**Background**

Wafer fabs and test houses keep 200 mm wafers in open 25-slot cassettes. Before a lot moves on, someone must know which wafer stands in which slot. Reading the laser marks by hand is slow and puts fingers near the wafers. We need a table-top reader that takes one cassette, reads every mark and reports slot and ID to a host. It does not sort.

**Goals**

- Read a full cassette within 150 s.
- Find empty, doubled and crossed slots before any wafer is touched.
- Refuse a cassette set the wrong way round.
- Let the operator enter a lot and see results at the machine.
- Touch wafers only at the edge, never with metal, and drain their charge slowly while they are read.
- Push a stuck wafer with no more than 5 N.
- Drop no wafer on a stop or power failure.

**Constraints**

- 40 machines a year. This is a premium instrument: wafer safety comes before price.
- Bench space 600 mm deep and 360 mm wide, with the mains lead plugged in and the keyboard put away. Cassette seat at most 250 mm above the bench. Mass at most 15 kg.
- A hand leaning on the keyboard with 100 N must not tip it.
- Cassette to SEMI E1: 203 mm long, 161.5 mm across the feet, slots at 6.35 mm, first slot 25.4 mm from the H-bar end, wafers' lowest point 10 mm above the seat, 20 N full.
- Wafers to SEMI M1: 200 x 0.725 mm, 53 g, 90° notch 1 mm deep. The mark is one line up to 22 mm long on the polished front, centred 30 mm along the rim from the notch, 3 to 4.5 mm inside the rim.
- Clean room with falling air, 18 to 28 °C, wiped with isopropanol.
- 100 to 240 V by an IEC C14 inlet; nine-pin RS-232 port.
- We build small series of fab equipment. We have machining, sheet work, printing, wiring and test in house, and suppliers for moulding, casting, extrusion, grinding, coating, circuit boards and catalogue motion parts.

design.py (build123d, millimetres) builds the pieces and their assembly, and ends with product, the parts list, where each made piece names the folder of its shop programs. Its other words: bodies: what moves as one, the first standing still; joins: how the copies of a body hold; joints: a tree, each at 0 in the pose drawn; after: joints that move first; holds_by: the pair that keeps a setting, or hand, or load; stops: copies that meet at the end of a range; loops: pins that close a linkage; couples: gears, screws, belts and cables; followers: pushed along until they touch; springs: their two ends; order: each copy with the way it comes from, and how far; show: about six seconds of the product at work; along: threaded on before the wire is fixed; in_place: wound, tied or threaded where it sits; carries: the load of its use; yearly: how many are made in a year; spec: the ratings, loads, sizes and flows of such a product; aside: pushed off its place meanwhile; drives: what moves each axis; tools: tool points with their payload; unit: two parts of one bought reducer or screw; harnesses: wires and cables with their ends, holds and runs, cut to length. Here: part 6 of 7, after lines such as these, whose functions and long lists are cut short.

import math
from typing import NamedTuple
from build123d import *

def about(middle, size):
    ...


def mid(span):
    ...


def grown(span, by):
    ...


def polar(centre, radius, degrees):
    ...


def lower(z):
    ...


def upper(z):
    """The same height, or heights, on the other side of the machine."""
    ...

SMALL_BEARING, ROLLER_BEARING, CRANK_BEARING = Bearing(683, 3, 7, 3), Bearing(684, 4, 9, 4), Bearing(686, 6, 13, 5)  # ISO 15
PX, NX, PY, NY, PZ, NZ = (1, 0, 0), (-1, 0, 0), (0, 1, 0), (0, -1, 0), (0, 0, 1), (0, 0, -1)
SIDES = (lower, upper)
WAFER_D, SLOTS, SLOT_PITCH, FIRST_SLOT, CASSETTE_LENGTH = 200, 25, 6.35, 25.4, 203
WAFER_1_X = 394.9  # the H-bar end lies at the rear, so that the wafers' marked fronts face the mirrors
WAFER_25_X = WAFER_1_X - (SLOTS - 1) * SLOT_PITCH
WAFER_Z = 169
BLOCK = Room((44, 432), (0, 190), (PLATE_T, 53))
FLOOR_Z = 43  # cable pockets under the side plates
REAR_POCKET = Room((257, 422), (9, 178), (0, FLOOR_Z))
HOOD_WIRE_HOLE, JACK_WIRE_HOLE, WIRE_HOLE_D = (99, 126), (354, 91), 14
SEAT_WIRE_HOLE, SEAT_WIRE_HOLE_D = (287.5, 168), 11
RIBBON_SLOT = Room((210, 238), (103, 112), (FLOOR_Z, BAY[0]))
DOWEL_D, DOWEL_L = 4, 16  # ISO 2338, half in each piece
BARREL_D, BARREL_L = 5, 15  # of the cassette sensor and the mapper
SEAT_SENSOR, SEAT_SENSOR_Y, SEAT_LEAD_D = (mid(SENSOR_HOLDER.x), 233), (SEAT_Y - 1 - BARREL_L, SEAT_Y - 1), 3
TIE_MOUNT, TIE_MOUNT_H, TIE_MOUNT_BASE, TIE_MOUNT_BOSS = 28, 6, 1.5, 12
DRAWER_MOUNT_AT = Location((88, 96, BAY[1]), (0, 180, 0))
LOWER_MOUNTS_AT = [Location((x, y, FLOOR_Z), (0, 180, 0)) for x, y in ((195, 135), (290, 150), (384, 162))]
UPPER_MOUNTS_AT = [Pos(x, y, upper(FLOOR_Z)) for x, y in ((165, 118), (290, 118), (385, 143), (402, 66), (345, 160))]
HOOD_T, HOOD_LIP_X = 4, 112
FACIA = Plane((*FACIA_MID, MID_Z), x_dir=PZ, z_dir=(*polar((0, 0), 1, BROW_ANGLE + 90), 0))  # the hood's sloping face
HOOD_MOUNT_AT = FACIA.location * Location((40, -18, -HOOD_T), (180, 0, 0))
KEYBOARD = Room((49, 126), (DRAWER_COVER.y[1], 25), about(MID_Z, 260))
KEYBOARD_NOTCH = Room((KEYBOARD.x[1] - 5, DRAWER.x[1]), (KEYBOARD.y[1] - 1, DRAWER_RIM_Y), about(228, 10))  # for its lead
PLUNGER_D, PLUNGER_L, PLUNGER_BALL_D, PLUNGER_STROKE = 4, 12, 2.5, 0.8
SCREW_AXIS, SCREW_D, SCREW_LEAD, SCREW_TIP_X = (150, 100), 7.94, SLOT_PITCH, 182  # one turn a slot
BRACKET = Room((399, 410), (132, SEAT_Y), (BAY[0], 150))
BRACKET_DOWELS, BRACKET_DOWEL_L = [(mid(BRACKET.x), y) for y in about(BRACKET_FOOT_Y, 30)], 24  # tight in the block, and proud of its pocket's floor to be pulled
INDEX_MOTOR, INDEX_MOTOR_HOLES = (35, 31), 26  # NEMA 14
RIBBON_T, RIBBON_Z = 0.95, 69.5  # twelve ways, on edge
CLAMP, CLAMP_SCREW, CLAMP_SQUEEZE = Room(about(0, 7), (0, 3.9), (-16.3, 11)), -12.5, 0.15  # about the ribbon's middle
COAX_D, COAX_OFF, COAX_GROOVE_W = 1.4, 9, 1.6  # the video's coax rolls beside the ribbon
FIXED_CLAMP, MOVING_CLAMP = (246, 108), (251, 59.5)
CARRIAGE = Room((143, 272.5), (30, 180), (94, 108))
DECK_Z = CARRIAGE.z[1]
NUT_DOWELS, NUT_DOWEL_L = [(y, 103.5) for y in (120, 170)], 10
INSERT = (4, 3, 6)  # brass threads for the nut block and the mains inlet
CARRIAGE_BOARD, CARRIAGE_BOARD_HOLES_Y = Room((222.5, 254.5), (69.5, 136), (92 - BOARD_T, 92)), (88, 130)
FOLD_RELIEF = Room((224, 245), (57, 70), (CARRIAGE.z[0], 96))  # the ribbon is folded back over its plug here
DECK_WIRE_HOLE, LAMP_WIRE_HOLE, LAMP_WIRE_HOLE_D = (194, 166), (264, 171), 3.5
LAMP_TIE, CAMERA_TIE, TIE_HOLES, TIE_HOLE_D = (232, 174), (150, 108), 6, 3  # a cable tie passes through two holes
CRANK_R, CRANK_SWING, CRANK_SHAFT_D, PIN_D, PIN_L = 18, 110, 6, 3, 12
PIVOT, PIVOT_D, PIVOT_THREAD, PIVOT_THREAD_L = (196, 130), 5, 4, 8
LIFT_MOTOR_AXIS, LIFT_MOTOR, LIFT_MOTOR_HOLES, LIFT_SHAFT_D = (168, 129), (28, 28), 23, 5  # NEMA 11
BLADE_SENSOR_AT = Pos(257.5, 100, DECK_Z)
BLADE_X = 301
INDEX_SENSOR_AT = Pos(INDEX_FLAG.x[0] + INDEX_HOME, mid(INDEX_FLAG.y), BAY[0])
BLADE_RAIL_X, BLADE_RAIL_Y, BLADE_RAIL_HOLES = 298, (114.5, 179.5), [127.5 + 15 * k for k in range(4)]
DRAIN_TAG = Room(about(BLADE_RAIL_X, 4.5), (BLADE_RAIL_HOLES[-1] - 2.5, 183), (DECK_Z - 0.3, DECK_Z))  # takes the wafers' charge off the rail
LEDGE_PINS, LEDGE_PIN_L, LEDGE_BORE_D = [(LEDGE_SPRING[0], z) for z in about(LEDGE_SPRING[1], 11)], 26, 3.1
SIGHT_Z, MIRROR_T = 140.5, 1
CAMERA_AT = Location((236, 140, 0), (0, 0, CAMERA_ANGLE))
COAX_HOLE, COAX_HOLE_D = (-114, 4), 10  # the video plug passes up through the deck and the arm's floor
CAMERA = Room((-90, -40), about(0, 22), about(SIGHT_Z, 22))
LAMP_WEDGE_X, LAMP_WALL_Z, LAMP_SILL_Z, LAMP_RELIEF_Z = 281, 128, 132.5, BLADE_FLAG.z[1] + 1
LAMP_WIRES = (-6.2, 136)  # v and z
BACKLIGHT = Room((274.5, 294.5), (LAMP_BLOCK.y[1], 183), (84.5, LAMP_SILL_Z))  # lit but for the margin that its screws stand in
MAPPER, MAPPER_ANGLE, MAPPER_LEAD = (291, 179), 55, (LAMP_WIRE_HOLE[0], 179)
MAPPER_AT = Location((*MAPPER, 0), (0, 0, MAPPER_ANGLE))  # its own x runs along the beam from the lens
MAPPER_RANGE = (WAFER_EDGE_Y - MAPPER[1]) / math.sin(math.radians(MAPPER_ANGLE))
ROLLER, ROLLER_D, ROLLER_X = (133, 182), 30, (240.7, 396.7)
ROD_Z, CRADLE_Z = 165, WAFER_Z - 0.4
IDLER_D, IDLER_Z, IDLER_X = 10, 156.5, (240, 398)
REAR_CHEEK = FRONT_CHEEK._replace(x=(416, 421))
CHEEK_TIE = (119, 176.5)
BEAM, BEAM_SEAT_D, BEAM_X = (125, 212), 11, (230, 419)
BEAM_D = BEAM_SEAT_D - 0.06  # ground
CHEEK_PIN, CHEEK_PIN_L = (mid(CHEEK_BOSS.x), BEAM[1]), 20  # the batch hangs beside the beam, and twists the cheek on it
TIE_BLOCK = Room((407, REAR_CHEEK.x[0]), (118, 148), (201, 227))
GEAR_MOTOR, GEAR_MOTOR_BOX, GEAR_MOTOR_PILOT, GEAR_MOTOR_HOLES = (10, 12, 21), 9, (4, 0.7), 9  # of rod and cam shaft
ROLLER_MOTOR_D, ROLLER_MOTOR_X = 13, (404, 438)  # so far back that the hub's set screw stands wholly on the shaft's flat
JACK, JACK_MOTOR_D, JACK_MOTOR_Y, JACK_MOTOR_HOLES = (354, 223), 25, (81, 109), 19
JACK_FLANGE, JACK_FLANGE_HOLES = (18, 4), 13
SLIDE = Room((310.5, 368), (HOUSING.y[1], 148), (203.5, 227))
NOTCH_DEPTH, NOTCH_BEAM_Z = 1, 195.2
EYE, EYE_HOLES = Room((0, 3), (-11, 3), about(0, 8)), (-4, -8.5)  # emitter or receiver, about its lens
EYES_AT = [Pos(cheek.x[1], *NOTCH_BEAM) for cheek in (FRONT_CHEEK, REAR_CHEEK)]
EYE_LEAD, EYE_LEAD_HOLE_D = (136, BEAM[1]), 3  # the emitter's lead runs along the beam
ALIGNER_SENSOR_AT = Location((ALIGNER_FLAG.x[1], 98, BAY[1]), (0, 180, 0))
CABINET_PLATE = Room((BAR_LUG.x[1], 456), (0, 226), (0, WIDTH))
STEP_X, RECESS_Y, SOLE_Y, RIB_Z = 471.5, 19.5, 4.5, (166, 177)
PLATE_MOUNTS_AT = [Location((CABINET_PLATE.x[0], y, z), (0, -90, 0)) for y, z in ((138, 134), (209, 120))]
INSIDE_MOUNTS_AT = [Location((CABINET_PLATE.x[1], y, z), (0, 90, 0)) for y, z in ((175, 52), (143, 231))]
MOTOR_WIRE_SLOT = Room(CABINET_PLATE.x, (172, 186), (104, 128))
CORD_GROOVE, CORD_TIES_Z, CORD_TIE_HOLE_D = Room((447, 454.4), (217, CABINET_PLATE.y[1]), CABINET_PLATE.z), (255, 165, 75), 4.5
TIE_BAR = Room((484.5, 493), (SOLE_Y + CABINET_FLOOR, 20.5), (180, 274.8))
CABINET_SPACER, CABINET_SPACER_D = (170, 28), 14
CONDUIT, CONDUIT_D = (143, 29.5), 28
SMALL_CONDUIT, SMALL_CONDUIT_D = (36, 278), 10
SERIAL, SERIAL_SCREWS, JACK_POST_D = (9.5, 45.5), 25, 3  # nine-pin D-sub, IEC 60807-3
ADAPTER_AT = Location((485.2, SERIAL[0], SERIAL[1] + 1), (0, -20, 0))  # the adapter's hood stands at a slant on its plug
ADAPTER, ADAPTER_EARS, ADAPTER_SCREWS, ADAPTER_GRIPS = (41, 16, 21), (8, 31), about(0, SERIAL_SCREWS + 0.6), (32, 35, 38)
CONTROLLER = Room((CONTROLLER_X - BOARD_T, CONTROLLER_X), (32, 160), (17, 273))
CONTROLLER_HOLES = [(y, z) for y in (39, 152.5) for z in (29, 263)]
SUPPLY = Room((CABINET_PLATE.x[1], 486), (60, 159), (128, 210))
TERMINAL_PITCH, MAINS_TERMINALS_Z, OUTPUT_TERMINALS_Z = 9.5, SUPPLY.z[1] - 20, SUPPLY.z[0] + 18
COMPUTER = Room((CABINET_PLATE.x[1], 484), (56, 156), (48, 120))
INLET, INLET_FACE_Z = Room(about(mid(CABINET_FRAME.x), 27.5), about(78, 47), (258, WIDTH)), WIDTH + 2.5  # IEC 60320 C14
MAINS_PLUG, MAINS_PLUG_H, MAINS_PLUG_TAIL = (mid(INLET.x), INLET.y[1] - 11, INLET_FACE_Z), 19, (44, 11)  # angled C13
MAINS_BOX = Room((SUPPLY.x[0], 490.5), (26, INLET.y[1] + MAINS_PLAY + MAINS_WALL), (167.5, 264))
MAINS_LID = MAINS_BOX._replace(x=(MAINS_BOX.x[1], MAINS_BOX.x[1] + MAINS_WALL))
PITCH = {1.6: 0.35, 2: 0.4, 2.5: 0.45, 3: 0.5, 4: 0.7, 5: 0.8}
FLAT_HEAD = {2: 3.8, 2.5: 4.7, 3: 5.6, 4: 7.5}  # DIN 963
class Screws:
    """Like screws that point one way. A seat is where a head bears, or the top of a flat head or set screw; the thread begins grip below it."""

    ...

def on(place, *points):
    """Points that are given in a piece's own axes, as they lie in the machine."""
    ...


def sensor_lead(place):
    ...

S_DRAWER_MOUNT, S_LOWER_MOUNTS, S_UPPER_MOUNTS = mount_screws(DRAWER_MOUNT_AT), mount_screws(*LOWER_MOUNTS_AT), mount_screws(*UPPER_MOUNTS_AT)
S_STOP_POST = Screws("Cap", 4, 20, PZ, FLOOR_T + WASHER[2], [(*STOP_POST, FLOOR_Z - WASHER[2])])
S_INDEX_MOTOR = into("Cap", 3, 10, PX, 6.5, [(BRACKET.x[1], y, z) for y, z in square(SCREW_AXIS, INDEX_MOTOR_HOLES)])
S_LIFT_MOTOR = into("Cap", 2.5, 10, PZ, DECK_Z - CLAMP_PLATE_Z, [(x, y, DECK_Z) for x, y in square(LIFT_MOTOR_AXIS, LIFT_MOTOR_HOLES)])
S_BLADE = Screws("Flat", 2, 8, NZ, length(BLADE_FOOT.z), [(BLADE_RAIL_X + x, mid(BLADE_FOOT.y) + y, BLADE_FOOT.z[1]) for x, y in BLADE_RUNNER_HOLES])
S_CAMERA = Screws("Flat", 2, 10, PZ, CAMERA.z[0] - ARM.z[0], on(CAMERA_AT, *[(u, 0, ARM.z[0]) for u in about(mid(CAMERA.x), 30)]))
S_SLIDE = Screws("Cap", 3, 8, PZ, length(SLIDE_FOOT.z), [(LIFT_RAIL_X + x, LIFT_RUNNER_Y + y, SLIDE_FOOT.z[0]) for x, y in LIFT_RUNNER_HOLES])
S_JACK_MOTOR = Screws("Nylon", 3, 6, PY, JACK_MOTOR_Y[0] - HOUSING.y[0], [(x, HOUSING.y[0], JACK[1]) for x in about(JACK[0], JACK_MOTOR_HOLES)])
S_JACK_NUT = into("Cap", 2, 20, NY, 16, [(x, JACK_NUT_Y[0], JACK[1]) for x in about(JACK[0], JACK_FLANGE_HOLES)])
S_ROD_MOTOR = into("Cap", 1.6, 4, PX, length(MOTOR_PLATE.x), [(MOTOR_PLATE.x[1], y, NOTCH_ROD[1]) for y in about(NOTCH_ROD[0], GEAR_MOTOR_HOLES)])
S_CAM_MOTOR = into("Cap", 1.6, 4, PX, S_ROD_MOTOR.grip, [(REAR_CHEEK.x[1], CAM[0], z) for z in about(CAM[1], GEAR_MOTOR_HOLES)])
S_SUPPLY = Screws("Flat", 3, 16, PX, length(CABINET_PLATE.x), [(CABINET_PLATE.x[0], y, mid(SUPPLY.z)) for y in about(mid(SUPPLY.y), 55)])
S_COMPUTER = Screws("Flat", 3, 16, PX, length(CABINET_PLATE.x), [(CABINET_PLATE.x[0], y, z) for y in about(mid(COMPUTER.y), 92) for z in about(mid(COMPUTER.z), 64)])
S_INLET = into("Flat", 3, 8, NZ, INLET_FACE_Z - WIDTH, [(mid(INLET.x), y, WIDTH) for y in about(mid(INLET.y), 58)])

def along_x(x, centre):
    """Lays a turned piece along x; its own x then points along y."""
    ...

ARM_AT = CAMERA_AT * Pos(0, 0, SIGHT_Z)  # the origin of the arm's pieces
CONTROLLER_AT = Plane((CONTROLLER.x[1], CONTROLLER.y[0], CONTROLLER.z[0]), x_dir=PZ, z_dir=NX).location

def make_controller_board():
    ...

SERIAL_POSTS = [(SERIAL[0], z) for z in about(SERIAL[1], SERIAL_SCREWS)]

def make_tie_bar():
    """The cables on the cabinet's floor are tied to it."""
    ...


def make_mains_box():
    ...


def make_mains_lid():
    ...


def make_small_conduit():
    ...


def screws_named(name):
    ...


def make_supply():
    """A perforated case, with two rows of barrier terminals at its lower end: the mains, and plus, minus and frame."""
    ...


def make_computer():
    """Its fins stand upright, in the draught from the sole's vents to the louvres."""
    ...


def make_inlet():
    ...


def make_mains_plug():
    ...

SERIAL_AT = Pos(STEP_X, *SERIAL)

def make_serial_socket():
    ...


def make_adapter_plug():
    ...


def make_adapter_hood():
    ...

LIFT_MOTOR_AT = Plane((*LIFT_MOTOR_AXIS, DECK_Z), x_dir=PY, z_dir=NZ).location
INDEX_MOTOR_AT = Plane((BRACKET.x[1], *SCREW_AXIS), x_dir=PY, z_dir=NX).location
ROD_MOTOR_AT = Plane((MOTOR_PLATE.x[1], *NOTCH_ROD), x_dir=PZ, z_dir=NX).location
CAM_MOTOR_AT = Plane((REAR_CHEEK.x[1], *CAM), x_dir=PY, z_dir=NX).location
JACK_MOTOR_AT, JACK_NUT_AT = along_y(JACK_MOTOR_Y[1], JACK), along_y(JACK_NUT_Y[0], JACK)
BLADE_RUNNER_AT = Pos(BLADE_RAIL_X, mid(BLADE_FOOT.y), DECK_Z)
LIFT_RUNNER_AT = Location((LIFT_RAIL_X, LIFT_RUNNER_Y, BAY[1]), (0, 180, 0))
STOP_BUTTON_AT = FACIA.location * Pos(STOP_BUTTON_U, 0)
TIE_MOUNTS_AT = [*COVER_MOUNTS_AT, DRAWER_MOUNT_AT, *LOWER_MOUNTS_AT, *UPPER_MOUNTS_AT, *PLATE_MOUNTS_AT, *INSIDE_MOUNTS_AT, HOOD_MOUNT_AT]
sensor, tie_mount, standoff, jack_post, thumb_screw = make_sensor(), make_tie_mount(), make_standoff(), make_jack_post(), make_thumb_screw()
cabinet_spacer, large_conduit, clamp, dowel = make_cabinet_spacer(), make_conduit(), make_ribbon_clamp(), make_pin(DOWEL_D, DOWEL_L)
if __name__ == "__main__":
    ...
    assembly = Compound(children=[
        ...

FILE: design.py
        TIE_BAR.at * make_tie_bar(),  # Tie bar-1
        *[along_x(BLOCK.x[1], (CABINET_SPACER[0], side(CABINET_SPACER[1]))) * cabinet_spacer for side in SIDES],  # Cabinet spacer
        *[along_x(BLOCK.x[1], (CONDUIT[0], side(CONDUIT[1]))) * large_conduit for side in SIDES],  # Conduit
        along_x(BLOCK.x[1], SMALL_CONDUIT) * make_small_conduit(),  # Small conduit-1
        CONTROLLER_AT * make_controller_board(),  # Controller board-1
        *[along_x(CONTROLLER.x[1], hole) * standoff for hole in CONTROLLER_HOLES],  # Standoff
        SUPPLY.at * make_supply(),  # Power supply-1
        COMPUTER.at * make_computer(),  # Computer-1
        MAINS_BOX.at * make_mains_box(),  # Mains box-1
        MAINS_LID.at * make_mains_lid(),  # Mains lid-1

        INLET.at * make_inlet(),  # Mains inlet-1
        Pos(MAINS_PLUG) * make_mains_plug(),  # Mains plug-1
        SERIAL_AT * make_serial_socket(),  # Serial socket-1
        *[along_x(STEP_X + 1, centre) * jack_post for centre in SERIAL_POSTS],  # Jack post
        SERIAL_AT * make_adapter_plug(),  # Adapter plug-1
        ADAPTER_AT * make_adapter_hood(),  # Adapter hood-1
        *[ADAPTER_AT * along_x(0, (0, z)) * Rot(Z=40) * thumb_screw for z in ADAPTER_SCREWS],  # Adapter screw
        *[place * tie_mount for place in TIE_MOUNTS_AT],  # Tie mount
        *screws_named("Cap screw M1.6x4"),  # Cap screw M1.6x4
        *screws_named("Cap screw M1.6x6"),  # Cap screw M1.6x6
        *screws_named("Cap screw M2x6"),  # Cap screw M2x6
        *screws_named("Cap screw M2x20"),  # Cap screw M2x20
        *screws_named("Cap screw M2.5x10"),  # Cap screw M2.5x10
        *screws_named("Cap screw M3x5"),  # Cap screw M3x5
        *screws_named("Cap screw M3x8"),  # Cap screw M3x8
        *screws_named("Cap screw M3x10"),  # Cap screw M3x10
        *screws_named("Cap screw M3x16"),  # Cap screw M3x16
        *screws_named("Cap screw M3x30"),  # Cap screw M3x30
        *screws_named("Cap screw M4x8"),  # Cap screw M4x8
        *screws_named("Cap screw M4x16"),  # Cap screw M4x16
        *screws_named("Cap screw M4x20"),  # Cap screw M4x20
        *screws_named("Cap screw M4x35"),  # Cap screw M4x35
        *screws_named("Cap screw M5x20"),  # Cap screw M5x20
        *screws_named("Cap screw M5x30"),  # Cap screw M5x30
        *screws_named("Dome screw M3x8"),  # Dome screw M3x8
        *screws_named("Flat screw M2x8"),  # Flat screw M2x8
        *screws_named("Flat screw M2x10"),  # Flat screw M2x10
        *screws_named("Flat screw M2x20"),  # Flat screw M2x20
        *screws_named("Flat screw M3x8"),  # Flat screw M3x8
        *screws_named("Flat screw M3x12"),  # Flat screw M3x12
        *screws_named("Flat screw M3x16"),  # Flat screw M3x16
        *screws_named("Flat screw M3x20"),  # Flat screw M3x20
        *screws_named("Flat screw M4x12"),  # Flat screw M4x12
        *screws_named("Flat screw M4x20"),  # Flat screw M4x20
        *screws_named("Nylon screw M3x5"),  # Nylon screw M3x5
        *screws_named("Nylon screw M3x6"),  # Nylon screw M3x6
        *screws_named("Nylon screw M3x8"),  # Nylon screw M3x8
        *screws_named("Nylon screw M3x12"),  # Nylon screw M3x12
        *screws_named("Nylon screw M3x16"),  # Nylon screw M3x16
        *screws_named("Nylon screw M4x12"),  # Nylon screw M4x12
        *screws_named("Nylon screw M4x16"),  # Nylon screw M4x16
        *screws_named("Nylon screw M4x25"),  # Nylon screw M4x25
        *screws_named("Nylon screw M4x35"),  # Nylon screw M4x35
        *screws_named("Nylon screw M4x40"),  # Nylon screw M4x40
        *screws_named("Nylon set screw M4x2"),  # Nylon set screw M4x2
        *screws_named("Set screw M2x2.5"),  # Set screw M2x2.5
        *screws_named("Set screw M3x4"),  # Set screw M3x4
        *screws_named("Set screw M3x5"),  # Set screw M3x5
        *screws_named("Set screw M3x6"),  # Set screw M3x6
        *screws_named("Set screw M3x8"),  # Set screw M3x8
        *screws_named("Set screw M4x8"),  # Set screw M4x8
    ])


def copies(name, *numbers):
    return [f"{name}-{n}" for n in numbers]


def bearing(name, number):
    return [f"{name} bearing {ring}-{number}" for ring in ("inner", "outer")]


def each(*things):
    """Copies by name (the first copy, if no number is given), by list or by set of screws."""
    found = []
    for thing in things:
        found += thing.copies if isinstance(thing, Screws) else thing if isinstance(thing, list) else [thing if thing[-1].isdigit() else thing + "-1"]
    return found


def put(way, travel, *things):
    return {"put": [t for thing in things for t in ([thing] if str(thing).startswith("@") else each(thing))], "from": list(way), "travel": travel}


def fasten(*sets):
    return [put(-Vector(s.way), s.long + 6, s) for s in sets]


def group(name, first, *steps):
    return {"group": name, "steps": [{"put": each(first)}, *steps]}


def made(material, finish, *names):
    return {name: {"folder": name.lower().replace(" ", "_"), "material": material, "finish": finish} for name in names}


def bought(what, material, finish, grams, threads=()):
    return {"bought": what, "material": material, "finish": finish, "grams": grams, **({"threads": list(threads)} if threads else {})}


def thread(male, d, start, end, pitch=None):
    return {"male": male, "d": d, "pitch": pitch or PITCH[d], "from": list(start), "to": list(end)}


def takes(screws, place):
    """The tapped holes of a bought unit, in its own axes."""
    return [thread(False, screws.d, *on(place.inverse() * screw, (0, 0, -screws.grip), (0, 0, -screws.long - 0.6))) for screw in screws.places]


def screw_piece(s):
    size = f"M{s.d}x{s.long}"
    if standard := {"Cap": "ISO4762", "Dome": "ISO7380", "Set": "ISO4026"}.get(s.kind):
        return {"bought": f"{standard} {size}", "finish": "stainless steel"}
    threads = [thread(True, s.d, (0, 0, 0 if s.kind == "Nylon set" else (s.d - FLAT_HEAD[s.d]) / 2), (0, 0, -s.long))]
    volume = math.pi * s.d ** 2 / 4 * (s.long + s.d / 2) / 1000
    if s.kind == "Flat":
        return bought(f"slotted countersunk screw DIN 963 {size} A2", STAINLESS, "stainless steel", round(7.9 * volume, 2), threads)
    return bought(f"slotted nylon {'countersunk screw DIN 963' if s.kind == 'Nylon' else 'set screw DIN 551'} {size}", "PA6", WHITE, round(1.14 * volume, 2), threads)


CREAM, BLACK, BEIGE, WHITE, IVORY, GREY = "#e6dfc4 plastic", "#2c2c2e plastic", "#cdbfa8 plastic", "#f1ede2 plastic", "#ece3d0 plastic", "#77736b plastic"
ANODISED = "black anodised"
ACETAL, STAINLESS, ALUMINIUM = "acetal (POM)", "stainless steel 303", "aluminium 6061-T6"
INDEX_DRIVE = "NEMA 14 stepper motor 24 V 0.7 A 0.1 Nm with PTFE-coated lead screw 7.94 x 6.35 and anti-backlash nut"
LIFT_DRIVE = "NEMA 11 stepper motor 24 V 0.67 A 0.055 Nm with power-off brake 12 V 0.12 A 0.06 Nm"
ALIGNER_DRIVE = "25 mm stepper motor 24 V 0.3 A 0.025 Nm with lead screw 5 x 1 and flanged nut"
ROD_DRIVE = "12 mm DC gear motor 12 V 0.1 A, 100:1, 120 rpm, 0.04 Nm"
CAM_DRIVE = "12 mm DC gear motor with tongued shaft 12 V 0.05 A, 150:1, 40 rpm, 0.03 Nm"
ROLLER_DRIVE = "13 mm DC gear motor with encoder 12 V 0.15 A, 275:1, 20 rpm, 0.15 Nm"
BLADE_GUIDE, ALIGNER_GUIDE = "miniature linear guide size 5, rail 65, black chrome", "miniature linear guide size 9, rail 95"
BALL_PLUNGER = "spring plunger M4 x 12 with ball 2.5, stroke 0.8, 8 to 14 N, with locking patch"
SERIAL_ADAPTER = "nine-pin D-sub to eight-way modular adapter with thumb screws"
SIGHT = Plane(CAMERA_AT)
SLOT_1, SLOT_25 = [x - BLADE_X - SLOT_PITCH for x in (WAFER_1_X, WAFER_25_X)]  # the index axis at the first and the last wafer
MAPPED = WAFER_1_X + 2 - polar(MAPPER, MAPPER_RANGE, MAPPER_ANGLE)[0]  # and with the mapper's spot just past the first


def batch_turned(z):
    """How far roller and idler turn to bring the notches from the rod to this place across the machine."""
    degrees = math.degrees(math.asin(2 * (z - CRADLE_Z) / WAFER_D) - math.asin(2 * (ROD_Z - CRADLE_Z) / WAFER_D))
    return {"roller": round(degrees * WAFER_D / ROLLER_D), "idler": round(degrees * WAFER_D / IDLER_D)}


# ---------------------------------------------------------------- wiring
# Mains, 100 to 240 V 0.5 A, reaches the 24 V 2.1 A supply by the fused and switched inlet. From that the controller board makes 12 V 1.5 A and 5 V 1 A.
#   index motor       24 V 0.7 A     stepper driver 1              motor loom
#   lift motor        24 V 0.4 A     stepper driver 2              ribbon, carriage loom
#   its brake         12 V 0.12 A    a switch, on with driver 2    ribbon, carriage loom
#   aligner motor     24 V 0.3 A     stepper driver 3              upper loom
#   rod motor         12 V 0.1 A     bridge 1, at half duty        motor loom
#   cam motor         12 V 0.05 A    bridge 2 likewise             motor loom
#   roller motor      12 V 0.15 A    bridge 3 likewise, counter    motor loom
#   camera            12 V 0.13 A    video to the computer         ribbon, carriage loom; video lead
#   lamps, backlight  12 V 20 mA     two switches                  ribbon, lamp loom
#   four sensors      12 V 15 mA     inputs 1 to 4                 their leads; the blade's by the ribbon
#   mapper            12 V 15 mA     input 5                       ribbon, lamp loom
#   notch beam        12 V 20 mA     input 6                       motor loom
#   stop button       24 V 20 mA     drops the motors' relay       upper loom
#   display, keyboard 5 V 0.35 A     two serial ports              upper loom
#   computer          12 V 0.7 A     serial port                   computer lead
# The low-voltage ground is bonded to the supply's earth. The wafers' charge drains to it through a megohm: from the notch rod by its motor's case, from blade and ledge by their rail. Roller and idlers insulate.
SOCKETS = {  # J1 onward on the controller board: y, z
    "supply": (44, 146), "ribbon": (112, CONDUIT[1]), "motors": (150, 102), "upper": (122, 240), "computer": (150, 72), "serial": (42, 50),
    "index sensor": (150, 44), "cassette sensor": (150, 240), "aligner sensor": (54, 256)}
DRAIN_Y, EMITTER_PLUG = CARRIAGE.y[1] + 1.2, (REAR_CHEEK.x[1] + 6, 146, 200)
RIBBON_PLUG_X, RIBBON_PLUG_Y, RIBBON_FOLD_Z = mid(FOLD_RELIEF.x), CARRIAGE_BOARD.y[0] - 2.7, mid(FOLD_RELIEF.z)
RIBBON_CORES = [*[(f"LIFT_{phase}", 0.4) for phase in ("A1", "A2", "B1", "B2")], ("BRAKE", 0.12), ("GND", 0.08), ("V12", 0.35), ("LAMP_RED", 0.02), ("LAMP_WHITE", 0.02),
                ("BLADE_DOWN", 0.01), ("MAPPER", 0.01), ("GND", 0.08)]
COAX_NEAR_Y, COAX_FAR_Y, COAX_Z, COAX_DOWN_X = MOVING_CLAMP[1] + COAX_D / 2, FIXED_CLAMP[1] - COAX_D / 2, RIBBON_Z - COAX_OFF, RIBBON_SLOT.x[1] - 7
KEYBOARD_PLUG, JACK_PLUG = [(x, y, upper(FLOOR_Z) + 3) for x, y in ((130, 102), (338, 116))]
RIBBON_NEAR_Y, RIBBON_FAR_Y = grown((MOVING_CLAMP[1], FIXED_CLAMP[1]), (CLAMP_SQUEEZE - RIBBON_T) / 2)
RIBBON_DOWN_X, RIBBON_LOW_Z = RIBBON_SLOT.x[0] + 9, SOCKETS["ribbon"][1]
MAINS_LEAD_D, HANK_R = 5.7, 22
CORD = (CORD_GROOVE.x[0] + MAINS_LEAD_D / 2 + 0.1, CORD_GROOVE.y[0] + MAINS_LEAD_D / 2 + 2.5)  # in its groove, against the front wall
HANK = [((386, 234.5, 94), 230, 66), ((376, 234, 100), 213, 82), ((402, 224, 100), 242, 25)]  # centre, heading, tilt


def half_turn(centre, degrees, tilt):
    """One end of a turn of the hank."""
    (x, z), lean = polar((0, 0), 1, degrees), polar((0, 0), 1, tilt)
    ahead, across = Vector(x, 0, z), Vector(z * lean[0], lean[1], -x * lean[0])
    return [list(Vector(centre) - across * a + ahead * b) for a, b in (polar((0, 0), HANK_R, 45 * k) for k in range(5))]


def end(copy, by, at, out, **more):
    return {"on": each(copy)[0], "by": by, "at": list(at), "out": list(out), **more}


def on_board(board, number, **more):
    return {"board": f"{board} board-1", "ref": f"J{number}", **more}


def socket(name, **more):
    return on_board("Controller", list(SOCKETS).index(name) + 1, **more)


def sensor_end(number, place):
    return end(f"Home sensor-{number}", "lead", sensor_lead(place), -Plane(place).z_dir)


def eye_end(half, place):
    return end(f"Notch {half}", "lead", on(place, (mid(EYE.x), EYE.y[0], 0))[0], NY)


def gear_motor_end(name, place):
    return end(f"{name} motor", "lead", on(place, (GEAR_MOTOR[0] / 2, 0, 2 - GEAR_MOTOR[2]))[0], Plane(place).x_dir)


def mounts(*places):
    return [f"Tie mount-{TIE_MOUNTS_AT.index(place) + 1}" for place in places]


def tied(place, along, bundle, aside=0):
    return {"tie": mounts(place)[0], "at": on(place, (0, aside, TIE_MOUNT_H + bundle / 2))[0], "along": list(along)}


def through_conduit(side, above=0):
    return [[x, CONDUIT[0] + above, side(CONDUIT[1])] for x in (REAR_POCKET.x[1], CABINET_PLATE.x[1])]


def wires(board, first, unit, size, amps, **colours):
    """One wire a net, from pin first of the board's plug onward to pin 1 of the unit onward."""
    return [[net, f"{board}.{first + k}", f"{unit}.{k + 1}", f"{size} {colour}", amps] for k, (net, colour) in enumerate(colours.items())]


def stepper(name):
    return {f"{name}_A1": "black", f"{name}_A2": "green", f"{name}_B1": "red", f"{name}_B2": "blue"}


HARNESSES = [
    {"name": "Carriage loom", "after": "@lamps",
     "ends": {"board": on_board("Carriage", 2),
              "motor": end("Lift motor", "JST PH 6", (LIFT_MOTOR_AXIS[0], LIFT_MOTOR_AXIS[1] + LIFT_MOTOR[0] / 2, DECK_Z + 23), PY, row=PX),
              "camera": end("Camera", "PicoBlade 2", on(ARM_AT, (CAMERA.x[0], -5, 0))[0], -SIGHT.x_dir, row=PZ, after="Camera-1")},
     "holds": {"edge": {"tie": "Carriage-1", "at": [*CAMERA_TIE, DECK_Z + 1.2], "along": PY}, "hole": {"at": [*DECK_WIRE_HOLE, DECK_Z - 2], "along": NZ}},
     "runs": [["motor", 55, [176, 160, 130], "hole"], ["camera", 85, *map(list, on(ARM_AT, (-106, 10, 0), (-102, 24, -4))), "edge", 100, [151, 143, 112], [184, 164, 118], "hole"],
              ["hole", 88, [193, 152, 87], [200, 115, 87], "board"]],
     "wires": [*wires("board", 1, "motor", "AWG26", 0.4, **stepper("LIFT")), ["V12", "board.5", "motor.5", "AWG26 orange", 0.12], ["BRAKE", "board.6", "motor.6", "AWG26 white", 0.12],
               *wires("board", 7, "camera", "AWG28", 0.13, V12_CAMERA="red", GND="black")]},
    {"name": "Lamp loom", "after": "@lamps",
     "ends": {"board": on_board("Carriage", 4, fitted_in_place=True), "lamps": on_board("Lamp", 1, out=list(-SIGHT.x_dir)),
              "mapper": end("Mapper", "lead", on(MAPPER_AT, (-BARREL_L, 0, WAFER_Z))[0], -Plane(MAPPER_AT).x_dir),
              "rail": end("Drain tag", "solder", (BLADE_RAIL_X, DRAIN_Y, DRAIN_TAG.z[0]), NZ), "backlight": end("Backlight", "solder", (BACKLIGHT.x[0], mid(BACKLIGHT.y), 91), NX)},
     "holds": {"wall": {"at": [*LAMP_WIRE_HOLE, LAMP_WALL_Z - 2], "along": NZ}, "deck": {"tie": "Carriage-1", "at": [*LAMP_TIE, CARRIAGE.z[0] - 1.4], "along": NX}},
     "runs": [{"via": ["lamps", 0, list(on(CAMERA_AT, (37, LAMP_WIRES[0], LAMP_WALL_Z + 4))[0]), [*LAMP_WIRE_HOLE, LAMP_WALL_Z + 3], "wall", 0, [*LAMP_WIRE_HOLE, CARRIAGE.z[0] - 4], "deck"], "dressed": True},
              {"via": ["mapper", 0, [276, 157.5, WAFER_Z], [MAPPER_LEAD[0], 163, 162], [*MAPPER_LEAD, 161], [*MAPPER_LEAD, 133], [*LAMP_WIRE_HOLE, LAMP_WALL_Z + 2], "wall"], "dressed": True},
              {"via": ["rail", 0, *[[x, DRAIN_Y, BACKLIGHT.z[0] - 3] for x in (BLADE_RAIL_X, 272)], [250, 178, 90], "deck"], "dressed": True},
              {"via": ["backlight", 0, [256, mid(BACKLIGHT.y), 91], "deck"], "dressed": True},
              ["deck", 98, [202, 174, 90], [197, 150, 90], [205, 127, 89], "board"]],
     "wires": [*wires("board", 1, "lamps", "AWG28", 0.02, V12="red", LAMP_RED="grey"), *wires("board", 3, "backlight", "AWG28", 0.02, V12="orange", LAMP_WHITE="white"),
               *wires("board", 5, "mapper", "AWG28", 0.02, V12="brown", MAPPER="black", GND="blue"), *wires("board", 8, "rail", "AWG28", 0.01, DRAIN="violet")]},
    {"name": "Blade sensor lead", "after": "Carriage board-1",
     "ends": {"board": on_board("Carriage", 3, fitted_in_place=True), "sensor": sensor_end(1, BLADE_SENSOR_AT)},
     "runs": [["sensor", 25, "board"]],
     "wires": wires("board", 1, "sensor", "AWG28", 0.02, V12="brown", BLADE_DOWN="black", GND="blue")},
    {"name": "Carriage ribbon", "after": S_LOWER_MOUNTS.copies[-1],
     "ends": {"carriage": on_board("Carriage", 1, exit=PZ, after="@carriage"), "board": socket("ribbon", exit=NY)},
     "holds": {"moving": {"by": "Ribbon clamp-2", "at": [MOVING_CLAMP[0], RIBBON_NEAR_Y, RIBBON_Z], "along": PX, "row": NZ},
               "fixed": {"by": "Ribbon clamp-1", "at": [FIXED_CLAMP[0], RIBBON_FAR_Y, RIBBON_Z], "along": NX, "row": NZ}},
     "runs": [{"via": ["carriage", 0, *[[RIBBON_PLUG_X, y, RIBBON_FOLD_Z] for y in (RIBBON_PLUG_Y, RIBBON_NEAR_Y)], [RIBBON_PLUG_X, RIBBON_NEAR_Y, RIBBON_Z], "moving"], "dressed": True},
              ["moving", 180, [301, RIBBON_NEAR_Y, RIBBON_Z], [327, mid((RIBBON_NEAR_Y, RIBBON_FAR_Y)), RIBBON_Z], [301, RIBBON_FAR_Y, RIBBON_Z], "fixed"],
              {"via": ["fixed", 0, [RIBBON_DOWN_X, RIBBON_FAR_Y, RIBBON_Z], *[[x, RIBBON_FAR_Y, RIBBON_LOW_Z] for x in (RIBBON_DOWN_X, 300)],
                       *[[x, CONDUIT[0] - 7, RIBBON_LOW_Z] for x in (385, 464)], *[[x, 90, RIBBON_LOW_Z] for x in (480, CONTROLLER.x[0] - 12)], "board"], "dressed": True}],
     "cables": [{"kind": "ribbon 12-way", "from": "board", "to": "carriage", "cores": [[net, str(k + 1), str(k + 1), "grey", amps] for k, (net, amps) in enumerate(RIBBON_CORES)]}]},
    {"name": "Video lead", "after": S_LOWER_MOUNTS.copies[-1],
     "ends": {"camera": end("Camera", "SMA", on(ARM_AT, (CAMERA.x[0], COAX_HOLE[1], 0))[0], -SIGHT.x_dir, after="@anchor"),
              "computer": end("Computer", "SMA", (mid(COMPUTER.x), COMPUTER.y[1], 103), PY)},
     "holds": {"moving": {"by": "Ribbon clamp-2", "at": [MOVING_CLAMP[0], COAX_NEAR_Y, COAX_Z], "along": PX}, "fixed": {"by": "Ribbon clamp-1", "at": [FIXED_CLAMP[0], COAX_FAR_Y, COAX_Z], "along": NX},
               **{name: tied(place, PX, COAX_D, aside=3) for name, place in zip(("middle", "rear"), LOWER_MOUNTS_AT[1:])}, "cabinet": tied(INSIDE_MOUNTS_AT[0], PZ, COAX_D, aside=3)},
     "runs": [{"via": ["camera", 0, *map(list, on(CAMERA_AT, (*COAX_HOLE, SIGHT_Z), (*COAX_HOLE, 78))), [205, COAX_NEAR_Y, COAX_Z], "moving"], "dressed": True},
              ["moving", 180, [301, COAX_NEAR_Y, COAX_Z], [327, mid((COAX_NEAR_Y, COAX_FAR_Y)), COAX_Z], [301, COAX_FAR_Y, COAX_Z], "fixed"],
              {"via": ["fixed", 0, [COAX_DOWN_X, COAX_FAR_Y, COAX_Z], [COAX_DOWN_X, 110.5, 43], [236, 121, 31], [260, 123, 31], [272, 147, 35], "middle"], "dressed": True},
              ["middle", 100, "rear", 125, *through_conduit(lower, 9), [465, 171, 34], "cabinet", 80, [466, 192, 78], [470, 190, 100], "computer"]],
     "cables": [{"kind": "75 ohm flexible micro coax", "d": COAX_D, "from": "camera", "to": "computer", "amps": 0.01}]},
    {"name": "Index sensor lead", "after": "@cabinet",
     "ends": {"board": socket("index sensor", fitted_in_place=True, keyed="by the lead's length"), "sensor": end("Index sensor", "lead", INDEX_SENSOR_AT.position, NZ)},
     "holds": {name: tied(place, PX, 2) for name, place in zip(("front", "middle", "rear"), LOWER_MOUNTS_AT)} | {"cabinet": tied(INSIDE_MOUNTS_AT[0], PZ, 2)},
     "runs": [["sensor", 115, [125, 162, 30], "front", 110, [251, 124, 30], "middle", 100, "rear", 118, *through_conduit(lower, 7), [465, 168, 34], "cabinet", 100, [485, 178, 60], "board"]],
     "wires": wires("board", 1, "sensor", "AWG28", 0.02, V12="brown", INDEX_HOME="black", GND="blue")},
    {"name": "Aligner sensor lead", "after": "@cabinet",
     "ends": {"board": socket("aligner sensor", fitted_in_place=True, keyed="by the lead's length"), "sensor": sensor_end(2, ALIGNER_SENSOR_AT)},
     "holds": {"pocket": tied(UPPER_MOUNTS_AT[3], NY, 2)},
     "runs": [["sensor", 72, [412, 95, 260], "pocket", 150, [405, 45, 270], [424, *SMALL_CONDUIT], [458, *SMALL_CONDUIT], "board"]],
     "wires": wires("board", 1, "sensor", "AWG28", 0.02, V12="orange", ALIGNER_DOWN="yellow", GND="brown")},
    {"name": "Emitter lead", "after": "@front cheek",
     "ends": {"emitter": eye_end("emitter", EYES_AT[0]), "loom": end("Rear cheek", "PicoBlade 2", EMITTER_PLUG, PZ, row=PY, mates="Motor loom.emitter", fitted_in_place=True)},
     "holds": {"beam": {"tie": "Beam-1", "at": [380, BEAM[0] + BEAM_D / 2 + 1.2, BEAM[1]], "along": PX}},
     "runs": [{"via": ["emitter", 0, [236.5, 135, 195.5], [240, 134, 200], [248, 133, 200], [249, 134, 210], *[[x, *EYE_LEAD] for x in (268, SLIDE.x[1] + 2)], "beam", 0,
                       *[[x, *EYE_LEAD] for x in (TIE_BLOCK.x[0] - 6, EMITTER_PLUG[0])], [*EMITTER_PLUG[:2], EYE_LEAD[1]], "loom"], "cover": "grey sleeve", "dressed": True}],
     "wires": wires("loom", 1, "emitter", "AWG28", 0.01, V12="brown", GND="blue")},
    {"name": "Motor loom", "after": "@cabinet",
     "ends": {"board": socket("motors"), "index": end("Index motor", "lead", (BRACKET.x[1] + 22, SCREW_AXIS[0] + INDEX_MOTOR[0] / 2, SCREW_AXIS[1]), PY),
              "rod": gear_motor_end("Rod", ROD_MOTOR_AT), "cam": gear_motor_end("Cam", CAM_MOTOR_AT),
              "roller": end("Roller motor", "lead", (ROLLER_MOTOR_X[1] - 4, ROLLER[0] + ROLLER_MOTOR_D / 2, ROLLER[1]), PY),
              "receiver": eye_end("receiver", EYES_AT[1]), "emitter": end("Rear cheek", "PicoBlade 2", EMITTER_PLUG, NZ, row=PY, mates="Emitter lead.loom", after="@upper side")},
     "holds": {"cheek": {"tie": "Rear cheek-1", "at": [REAR_CHEEK.x[1] + 2.5, *CHEEK_TIE], "along": NY}, "plate": tied(PLATE_MOUNTS_AT[0], PY, 4.6),
               "slot": {"at": [mid(span) for span in MOTOR_WIRE_SLOT], "along": PX}},
     "runs": [["rod", 44, [439, 140, 176], [428, 134, 173], "cheek"], ["cam", 34, [433, 134, 168], "cheek"], ["roller", 50, [428, 149, 178], [424, 140, 173.5], "cheek"],
              {"via": ["cheek", 122, [429, 84, 155], "plate"], "cover": "grey sleeve"},
              {"via": ["emitter", 0, [*EMITTER_PLUG[:2], 182], [423, 141, 173], [423.5, 129, 173], "cheek"], "dressed": True},
              {"via": ["receiver", 0, [422.5, 135, NOTCH_BEAM_Z], [429, 135, 193], [429, 143, 186], [426.5, 140, 172.5], [424, 129, 173], "cheek"], "dressed": True},
              ["plate", 60, [434, 168, 124], "slot"], ["index", 30, "slot"], ["slot", 90, [488, 172, 116], "board"]],
     "wires": [*wires("board", 1, "index", "AWG26", 0.7, **stepper("INDEX")), *wires("board", 5, "rod", "AWG28 flex", 0.1, ROD_1="red", ROD_2="black", DRAIN="grey"),
               *wires("board", 8, "roller", "AWG28 flex", 0.15, ROLLER_1="red", ROLLER_2="black", V5="blue", GND="green", ROLLER_A="yellow", ROLLER_B="white"),
               *wires("board", 14, "receiver", "AWG28 flex", 0.01, V12="brown", NOTCHES="black", GND="blue"), *wires("board", 17, "emitter", "AWG28 flex", 0.01, V12="brown", GND="blue"),
               *wires("board", 19, "cam", "AWG28 flex", 0.05, CAM_1="red", CAM_2="black")]},
    {"name": "Keyboard lead", "after": "Plunger-1",
     "ends": {"keyboard": end("Keyboard", "lead", (KEYBOARD.x[1] - 1, KEYBOARD.y[1], mid(KEYBOARD_NOTCH.z)), (1, 1, 0)),
              "loom": end("Upper block", "PicoBlade 4", KEYBOARD_PLUG, NX, row=PY, mates="Upper loom.keyboard")},
     "holds": {"drawer": tied(DRAWER_MOUNT_AT, PY, 3)},
     "runs": [{"via": ["keyboard", 100, [124, 50, 228], [98, 70, 229], "drawer"], "cover": "white sleeve"}, ["drawer", 95, [93, 116, 228], [*HOOD_WIRE_HOLE, 242], [110, 110, 260], "loom"]],
     "wires": wires("loom", 1, "keyboard", "AWG28 flex", 0.02, V5="red", GND="black", KEY_CLOCK="yellow", KEY_DATA="white")},
    {"name": "Aligner motor lead", "after": "@aligner drive",
     "ends": {"motor": end("Aligner motor", "lead", (*JACK_WIRE_HOLE, JACK[1] + JACK_MOTOR_D / 2), PZ),
              "loom": end("Upper block", "PicoBlade 4", JACK_PLUG, NX, row=PY, mates="Upper loom.aligner")},
     "runs": [["motor", 95, [345, 91, 258], [316, 100, 254], "loom"]],
     "wires": wires("loom", 1, "motor", "AWG26", 0.3, **stepper("ALIGNER"))},
    {"name": "Upper loom", "after": "@cabinet",
     "ends": {"board": socket("upper", fitted_in_place=True),
              "keyboard": end("Upper block", "PicoBlade 4", KEYBOARD_PLUG, PX, row=PY, mates="Keyboard lead.loom"),
              "display": end("Display", "PicoBlade 4", FACIA.origin, -FACIA.z_dir, row=PZ),
              "stop": end("Stop button", "spade 2.8", on(STOP_BUTTON_AT, (0, 0, -HOOD_T - 22))[0], -FACIA.z_dir, row=PZ, pitch=6),
              "aligner": end("Upper block", "PicoBlade 4", JACK_PLUG, PX, row=PY, mates="Aligner motor lead.loom")},
     "holds": {"hood": tied(HOOD_MOUNT_AT, PZ, 3),
               **{name: tied(place, PX, 4.7) for name, place in zip(("front", "middle", "rear"), UPPER_MOUNTS_AT)}, "cabinet": tied(INSIDE_MOUNTS_AT[1], NZ, 4.7)},
     "runs": [["keyboard", 39, "front"],
              {"via": ["display", 55, "hood", 155, [*HOOD_WIRE_HOLE, 242], [122, 120, 262], "front"], "cover": "white sleeve"},
              ["stop", 130, [*HOOD_WIRE_HOLE, 242], [122, 120, 262], "front"],
              ["aligner", 60, "rear"],
              ["front", 130, "middle", 105, "rear", 104, *through_conduit(upper), "cabinet", 100, [478, 136, 216], [484, 126, 234], "board"]],
     "wires": [*wires("board", 1, "aligner", "AWG26", 0.3, **stepper("ALIGNER")), *wires("board", 5, "stop", "AWG22", 0.02, V24="red", STOP="orange"),
               *wires("board", 7, "display", "AWG28", 0.3, V5="red", GND="black", DISPLAY_TX="yellow", DISPLAY_RX="white"),
               *wires("board", 11, "keyboard", "AWG28", 0.02, V5="red", GND="black", KEY_CLOCK="yellow", KEY_DATA="white")]},
    {"name": "Cassette sensor lead", "after": "@cabinet",
     "ends": {"board": socket("cassette sensor", fitted_in_place=True, keyed="by the lead's length"),
              "sensor": end("Cassette sensor", "lead", (SEAT_SENSOR[0], SEAT_SENSOR_Y[0], SEAT_SENSOR[1]), NY)},
     "holds": {"pocket": tied(UPPER_MOUNTS_AT[4], PX, SEAT_LEAD_D), "cabinet": tied(INSIDE_MOUNTS_AT[1], NZ, SEAT_LEAD_D, aside=4)},
     "runs": [{"via": ["sensor", 0, [SEAT_SENSOR[0], 166, SEAT_SENSOR[1]], [283, SEAT_WIRE_HOLE[1], 225], [294, SEAT_WIRE_HOLE[1], 258], "pocket"], "dressed": True},
              ["pocket", 146, *through_conduit(upper, 7), "cabinet", 105, [478, 166, 214], [486, 164, 236], "board"]],
     "cables": [{"kind": "3x0.14 grey cable", "d": SEAT_LEAD_D, "from": "board", "to": "sensor",
                 "cores": [["V12", "1", "1", "brown", 0.02], ["CASSETTE", "2", "2", "black", 0.01], ["GND", "3", "3", "blue", 0.02]]}]},
    {"name": "Mains wires", "after": S_INLET.copies[-1],
     "ends": {"inlet": end("Mains inlet", "spade 4.8", (mid(INLET.x), mid(INLET.y) - 10, INLET.z[0]), NZ, row=PX, pitch=8),
              "supply": end("Power supply", "ferrule", (mid(SUPPLY.x), SUPPLY.y[0], MAINS_TERMINALS_Z), NY, row=PZ, pitch=TERMINAL_PITCH)},
     "runs": [{"via": ["inlet", 85, [475, 56, 226], [472, 35, 206], "supply"], "cover": "grey sleeve"}],
     "wires": wires("inlet", 1, "supply", "0.75 mm2", 0.5, L="brown", N="blue", PE="green-yellow")},
    {"name": "Supply lead", "after": "@cabinet",
     "ends": {"board": socket("supply"), "supply": end("Power supply", "ferrule", (mid(SUPPLY.x), SUPPLY.y[0], OUTPUT_TERMINALS_Z), NY, row=PZ, pitch=TERMINAL_PITCH)},
     "runs": [{"via": ["supply", 78, [480, 35, 145], "board"], "cover": "grey sleeve"}],
     "wires": wires("board", 1, "supply", "AWG20", 2.1, V24_IN="red", GND="black", EARTH="green")},
    {"name": "Computer lead", "after": "@cabinet",
     "ends": {"board": socket("computer"), "computer": end("Computer", "JST XH 4", (mid(COMPUTER.x), COMPUTER.y[1], mid(COMPUTER.z)), PY, row=PZ)},
     "runs": [["computer", 85, [484, 176, 82], "board"]],
     "wires": wires("board", 1, "computer", "AWG26", 0.7, V12_READER="red", GND="black", READER_TX="green", READER_RX="blue")},
    {"name": "Serial lead", "after": "Serial socket-1",
     "ends": {"board": socket("serial", keyed="by the lead's length"), "port": end("Serial socket", "solder", (STEP_X - 7, *SERIAL), (-1, 1, 0), row=PZ, pitch=2.77)},
     "runs": [["port", 92, [460, 28, SERIAL[1]], [480, 40, 48], "board"]],
     "wires": [[net, f"board.{k + 1}", f"port.{pin}", f"AWG28 {colour}", 0.01] for k, (net, pin, colour) in enumerate((("HOST_RX", 2, "white"), ("HOST_TX", 3, "yellow"), ("GND", 5, "black")))]},
    {"name": "Mains lead",
     "ends": {"inlet": end("Mains inlet", "C13", on(Pos(MAINS_PLUG), (0, *MAINS_PLUG_TAIL))[0], PY, drawn="Mains plug-1"), "wall": {"by": "open", "at": [403, 233, 141], "out": (-1, 0, -2)}},
     "holds": {**{f"groove {k + 1}": {"tie": "Cabinet plate-1", "at": [*CORD, z], "along": NZ} for k, z in enumerate(CORD_TIES_Z)},
               **{name: tied(PLATE_MOUNTS_AT[1], NZ, MAINS_LEAD_D, aside) for name, aside in (("first turn", -3), ("second turn", 3))}},
     "runs": [{"via": ["inlet", 0, [474, 170, 306], [459, 206, 322], [*CORD, 298], "groove 1", 0, "groove 2", 0, "groove 3", 0, [*CORD, 60], [450, 230, 28], [443, 232, 11], [427, 234, 4], [411, 234, 11], [405, 232, 28], [414, 228, 46], [435, 224, 66],
                       [439, 224, 84], [435, 224, 97], [425, 222, 105], [412, 220, 106], [401, 217, 99], *half_turn(*HANK[0]), [390, 250.5, 113], [411, 223, 142], [425, 213, 143], [435, 206, 131], "first turn", 0,
                       [435, 206, 103], [422, 206, 91], *half_turn(*HANK[1]), [418, 237, 144], [429, 221, 143], [435, 212, 131], "second turn", 0, *half_turn(*HANK[2]), "wall"], "dressed": True}],
     "cables": [{"kind": "3x0.75 black mains cable", "d": MAINS_LEAD_D, "from": "wall", "to": "inlet", "amps": 0.5}]},
]

product = {
    "name": "Wafer ID reader for 200 mm cassettes",
    "yearly": 40,
    "pieces": {
        **made("PP", CREAM, "Lower block", "Upper block", "Lower plate", "Upper plate", "Lower rail", "Upper rail", "Sensor holder", "Lead cover", "Hood", "Bay cover", "Duct", "Guard", "Buffer",
               "Carriage", "Retainer", "Camera arm", "Arm cover", "Aligner housing", "Shield", "Cabinet plate", "Cabinet frame", "Cabinet cover", "Cabinet lid", "Tie bar"),
        **made(ACETAL, BLACK, "Front bar", "Rear bar", "Bridge", "Bezel", "Drawer", "Drawer cover", "Lower shoe", "Upper shoe", "Arm cap", "Lamp block", "Mapper holder", "Cassette key", "Rod bed"),
        **made(ACETAL, WHITE, "Motor sleeve"),
        **made(ACETAL, IVORY, "Roller core"),
        **made(ACETAL, CREAM, "Crank disc", "Arm post"),
        **made(ACETAL, GREY, "Cabinet spacer", "Conduit", "Small conduit"),
        **made("PEEK", BEIGE, "Spacer", "Guide pin", "Shaft post", "Stop post", "Nut block", "Lever", "Front cheek", "Rear cheek"),
        **made("PEEK ESD", BLACK, "Blade", "Ledge", "Notch rod"),
        **made("PC V0", GREY, "Mains box", "Mains lid"),
        **made(ALUMINIUM, ANODISED, "Index bracket", "Beam", "Stay", "Tie block", "Saddle", "Idler arm", "Motor plate"),
        **made(ALUMINIUM, "aluminium", "Aligner slide", "Ribbon anchor", "Ribbon clamp"),  # the slide carries the batch 60 beside its rail
        **made(STAINLESS, "blackened steel", "End rod"),
        **made(STAINLESS, "stainless steel", "Crank shaft", "Coupling", "Idler core", "Side idler core", "Roller axle"),
        **made("stainless steel 17-4PH", "stainless steel", "Cam shaft"),
        **made("stainless steel 304", "stainless steel", "Ledge spring", "Index flag", "Blade flag", "Aligner flag", "Clamp plate"),
        **made("stainless steel 440C", "stainless steel", "Guide shaft"),

        **made("FR4", "#1c3526 plastic", "Controller board", "Carriage board", "Lamp board"),
        "Index motor": bought(INDEX_DRIVE, "steel", "blackened steel", 150, takes(S_INDEX_MOTOR, INDEX_MOTOR_AT)),
        "Index screw": bought(INDEX_DRIVE, STAINLESS, BLACK, 100),
        "Index nut": bought(INDEX_DRIVE, ACETAL, BLACK, 4),
        "Lift motor": bought(LIFT_DRIVE, "steel", "blackened steel", 135, takes(S_LIFT_MOTOR, LIFT_MOTOR_AT)),
        "Lift motor shaft": bought(LIFT_DRIVE, STAINLESS, "stainless steel", 7.5),
        "Aligner motor": bought(ALIGNER_DRIVE, "steel", "zinc steel", 60, takes(S_JACK_MOTOR, JACK_MOTOR_AT)),
        "Aligner screw": bought(ALIGNER_DRIVE, STAINLESS, "stainless steel", 15),
        "Aligner nut": bought(ALIGNER_DRIVE, "PEEK", BEIGE, 1.6, [thread(False, S_JACK_NUT.d, (x, 0, 0), (x, 0, -JACK_FLANGE[1])) for x in about(0, JACK_FLANGE_HOLES)]),
        "Rod motor": bought(ROD_DRIVE, "steel", "zinc steel", 9, takes(S_ROD_MOTOR, ROD_MOTOR_AT)),
        "Rod motor shaft": bought(ROD_DRIVE, STAINLESS, "stainless steel", 1),
        "Cam motor": bought(CAM_DRIVE, "steel", "zinc steel", 9, takes(S_CAM_MOTOR, CAM_MOTOR_AT)),
        "Cam motor shaft": bought(CAM_DRIVE, STAINLESS, "stainless steel", 0.5),
        "Roller motor": bought(ROLLER_DRIVE, "steel", "zinc steel", 28),
        "Roller motor shaft": bought(ROLLER_DRIVE, STAINLESS, "stainless steel", 1.2),
        "Small pulley": bought("timing pulley 16 teeth, pitch 2, for 6 mm belt, bore 5", ALUMINIUM, "aluminium", 4, [thread(False, 3, (0, 6.4, 12.5), (0, 2, 12.5))]),
        "Large pulley": bought("timing pulley 80 teeth, pitch 2, for 6 mm belt, bore 6", ACETAL, CREAM, 26, [thread(False, 3, (0, 14, 4.5), (0, 2.5, 4.5))]),
        "Belt": bought("polyurethane timing belt, pitch 2, 6 wide, 244 long", "rubber PU", BEIGE, 2),
        "Ball bushing": bought("open linear ball bushing 12 x 21 x 30 with locating hole, stainless", "stainless steel 440C", "stainless steel", 32),
        "Blade rail": bought(BLADE_GUIDE, "stainless steel 440C", "blackened steel", 9),
        "Blade runner": bought(BLADE_GUIDE, "stainless steel 440C", "blackened steel", 4, takes(S_BLADE, BLADE_RUNNER_AT)),
        "Aligner rail": bought(ALIGNER_GUIDE, "stainless steel 440C", "stainless steel", 36),
        "Aligner runner": bought(ALIGNER_GUIDE, "stainless steel 440C", "stainless steel", 16, takes(S_SLIDE, LIFT_RUNNER_AT)),
        **{f"{name} bearing {ring}": {"bought": f"BEARING {size.number}"} for name, size in (("Small", SMALL_BEARING), ("Roller", ROLLER_BEARING), ("Crank", CRANK_BEARING)) for ring in ("inner", "outer")},
        "Dowel": {"bought": f"ISO2338 {DOWEL_D}x{DOWEL_L}"},
        "Bracket dowel": {"bought": f"ISO2338 {DOWEL_D}x{BRACKET_DOWEL_L}"},
        "Nut block dowel": {"bought": f"ISO2338 {PIN_D}x{NUT_DOWEL_L}"},
        "Threaded insert": {"bought": f"INSERT M{INSERT[1]}x{INSERT[2]}"},
        "Post washer": bought("large washer ISO 7093 M3 A2", STAINLESS, "stainless steel", 0.35),
        "Bracket washer": bought("large washer ISO 7093 M4 A2", STAINLESS, "stainless steel", 0.8),
        "Plunger": bought(BALL_PLUNGER, STAINLESS, "stainless steel", 1.1, [thread(True, PLUNGER_D, (0, 0, -PLUNGER_L), (0, 0, 0))]),
        "Plunger ball": bought(BALL_PLUNGER, "stainless steel 440C", "stainless steel", 0.06),
        **dict.fromkeys(("Crank pin", "Blade pin"), bought(f"half-length taper grooved pin ISO 8745 {PIN_D} x {PIN_L} A1", STAINLESS, "stainless steel", 0.65)),
        "Cheek pin": bought(f"coiled spring pin ISO 8750 {PIN_D} x {CHEEK_PIN_L} A", "stainless spring steel 301", "stainless steel", 0.7),
        "Pivot insert": {"bought": f"INSERT M{PIVOT_THREAD}x{PIVOT_THREAD_L}"},
        "Washer": {"bought": f"ISO7089 M{S_STOP_POST.d}", "finish": "stainless steel"},
        "Ledge pin": {"bought": f"ISO2338 {PIN_D}x{LEDGE_PIN_L}"},
        "Drain tag": bought("flat solder tag for M2, 13 x 4.5 x 0.3, tinned", "brass C260", "nickel", 0.15),
        "Pivot screw": bought("hexagon socket shoulder screw 5 x 3.6, M4", STAINLESS, "stainless steel", 3, [thread(True, PIVOT_THREAD, (0, 0, 0), (0, 0, -PIVOT_THREAD_L))]),
        "Roller tube": bought("ground silicone roller sleeve, bore 25.4, outside 30 when stretched on its core", "silicone", IVORY, 32),
        "Idler tube": bought("ground PEEK tube 10 x 8", "PEEK", BEIGE, 6),
        "Side idler tube": bought("ground PEEK tube 6 x 5", "PEEK", BEIGE, 1.8),
        "Lead bush": bought("nylon spacer bush 5 x 3 x 9", "PA6", BLACK, 0.13),
        "Lower mirror": bought("front-surface mirror 26 x 15 x 1", "glass", "chrome", 1),
        "Upper mirror": bought("front-surface mirror 33 x 10 x 1", "glass", "chrome", 0.8),
        "Backlight": bought("edge-lit white LED backlight 48 x 20 x 2.5 in a black frame, with solder pads, 12 V 20 mA, 3000 cd/m2", "PC V0", BLACK, 3),
        "Camera": bought("monochrome video camera 22 x 22 x 50, 12 V 1.5 W, with macro lens: working distance 90, field 32", ALUMINIUM, "#8d8b82 plastic", 73, takes(S_CAMERA, ARM_AT)),
        "Index sensor": bought("slotted photo sensor with lead, slot 5 x 9, aperture 0.8, 12 V 15 mA", "PBT-GF30", BLACK, 3),
        "Home sensor": bought("reflective photo sensor 12 V 15 mA, range 5 mm", "PBT-GF30", BLACK, 6),
        "Cassette sensor": bought("reflective photo sensor, plain barrel 5 x 15, 12 V 15 mA", STAINLESS, "stainless steel", 2),
        "Mapper": bought(f"convergent reflective photo sensor, plain barrel 5 x 15, spot 0.5 at {MAPPER_RANGE:.0f}, 12 V 15 mA", STAINLESS, "stainless steel", 2),
        **{f"Notch {half}": bought(f"{half} of a through-beam photo sensor 8 x 14 x 3, range 200, slit 0.5, 12 V 10 mA", "PBT-GF30", GREY, 0.6) for half in ("emitter", "receiver")},
        "Display": bought("4.3 inch touch display module 5 V 1.5 W", "glass", "#1d2a33 plastic", 110),
        "Keyboard": bought("sealed keyboard module, 56 keys, 5 V 0.1 W", "ABS", "#4b4c50 plastic", 240),
        "Stop button": bought("emergency stop button 16 mm, 24 V 3 A, with ring nut", "PA6", "#c0281e plastic", 18, [thread(True, 16, (0, 0, 0), (0, 0, -HOOD_T - 6), 1)]),
        "Button nut": bought("ring nut M16 x 1", "PA6", BLACK, 1, [thread(False, 16, (0, 0, 4), (0, 0, 0), 1)]),
        "Power supply": bought("enclosed power supply 100-240 V to 24 V 50 W, 99 x 82 x 30", ALUMINIUM, "aluminium", 230, takes(S_SUPPLY, SUPPLY.at)),
        "Computer": bought("fanless computer module with video input 12 V 8 W, 100 x 72 x 28", ALUMINIUM, ANODISED, 260, takes(S_COMPUTER, COMPUTER.at)),
        "Mains inlet": bought("IEC C14 inlet with two-pole switch and fuses 250 V T1.6 A", "PA6 V0", BLACK, 35),
        "Mains plug": bought("angled IEC C13 connector, moulded on the mains lead", "PVC", BLACK, 25),
        "Serial socket": bought("nine-pin D-sub panel socket", "steel", "zinc steel", 7),
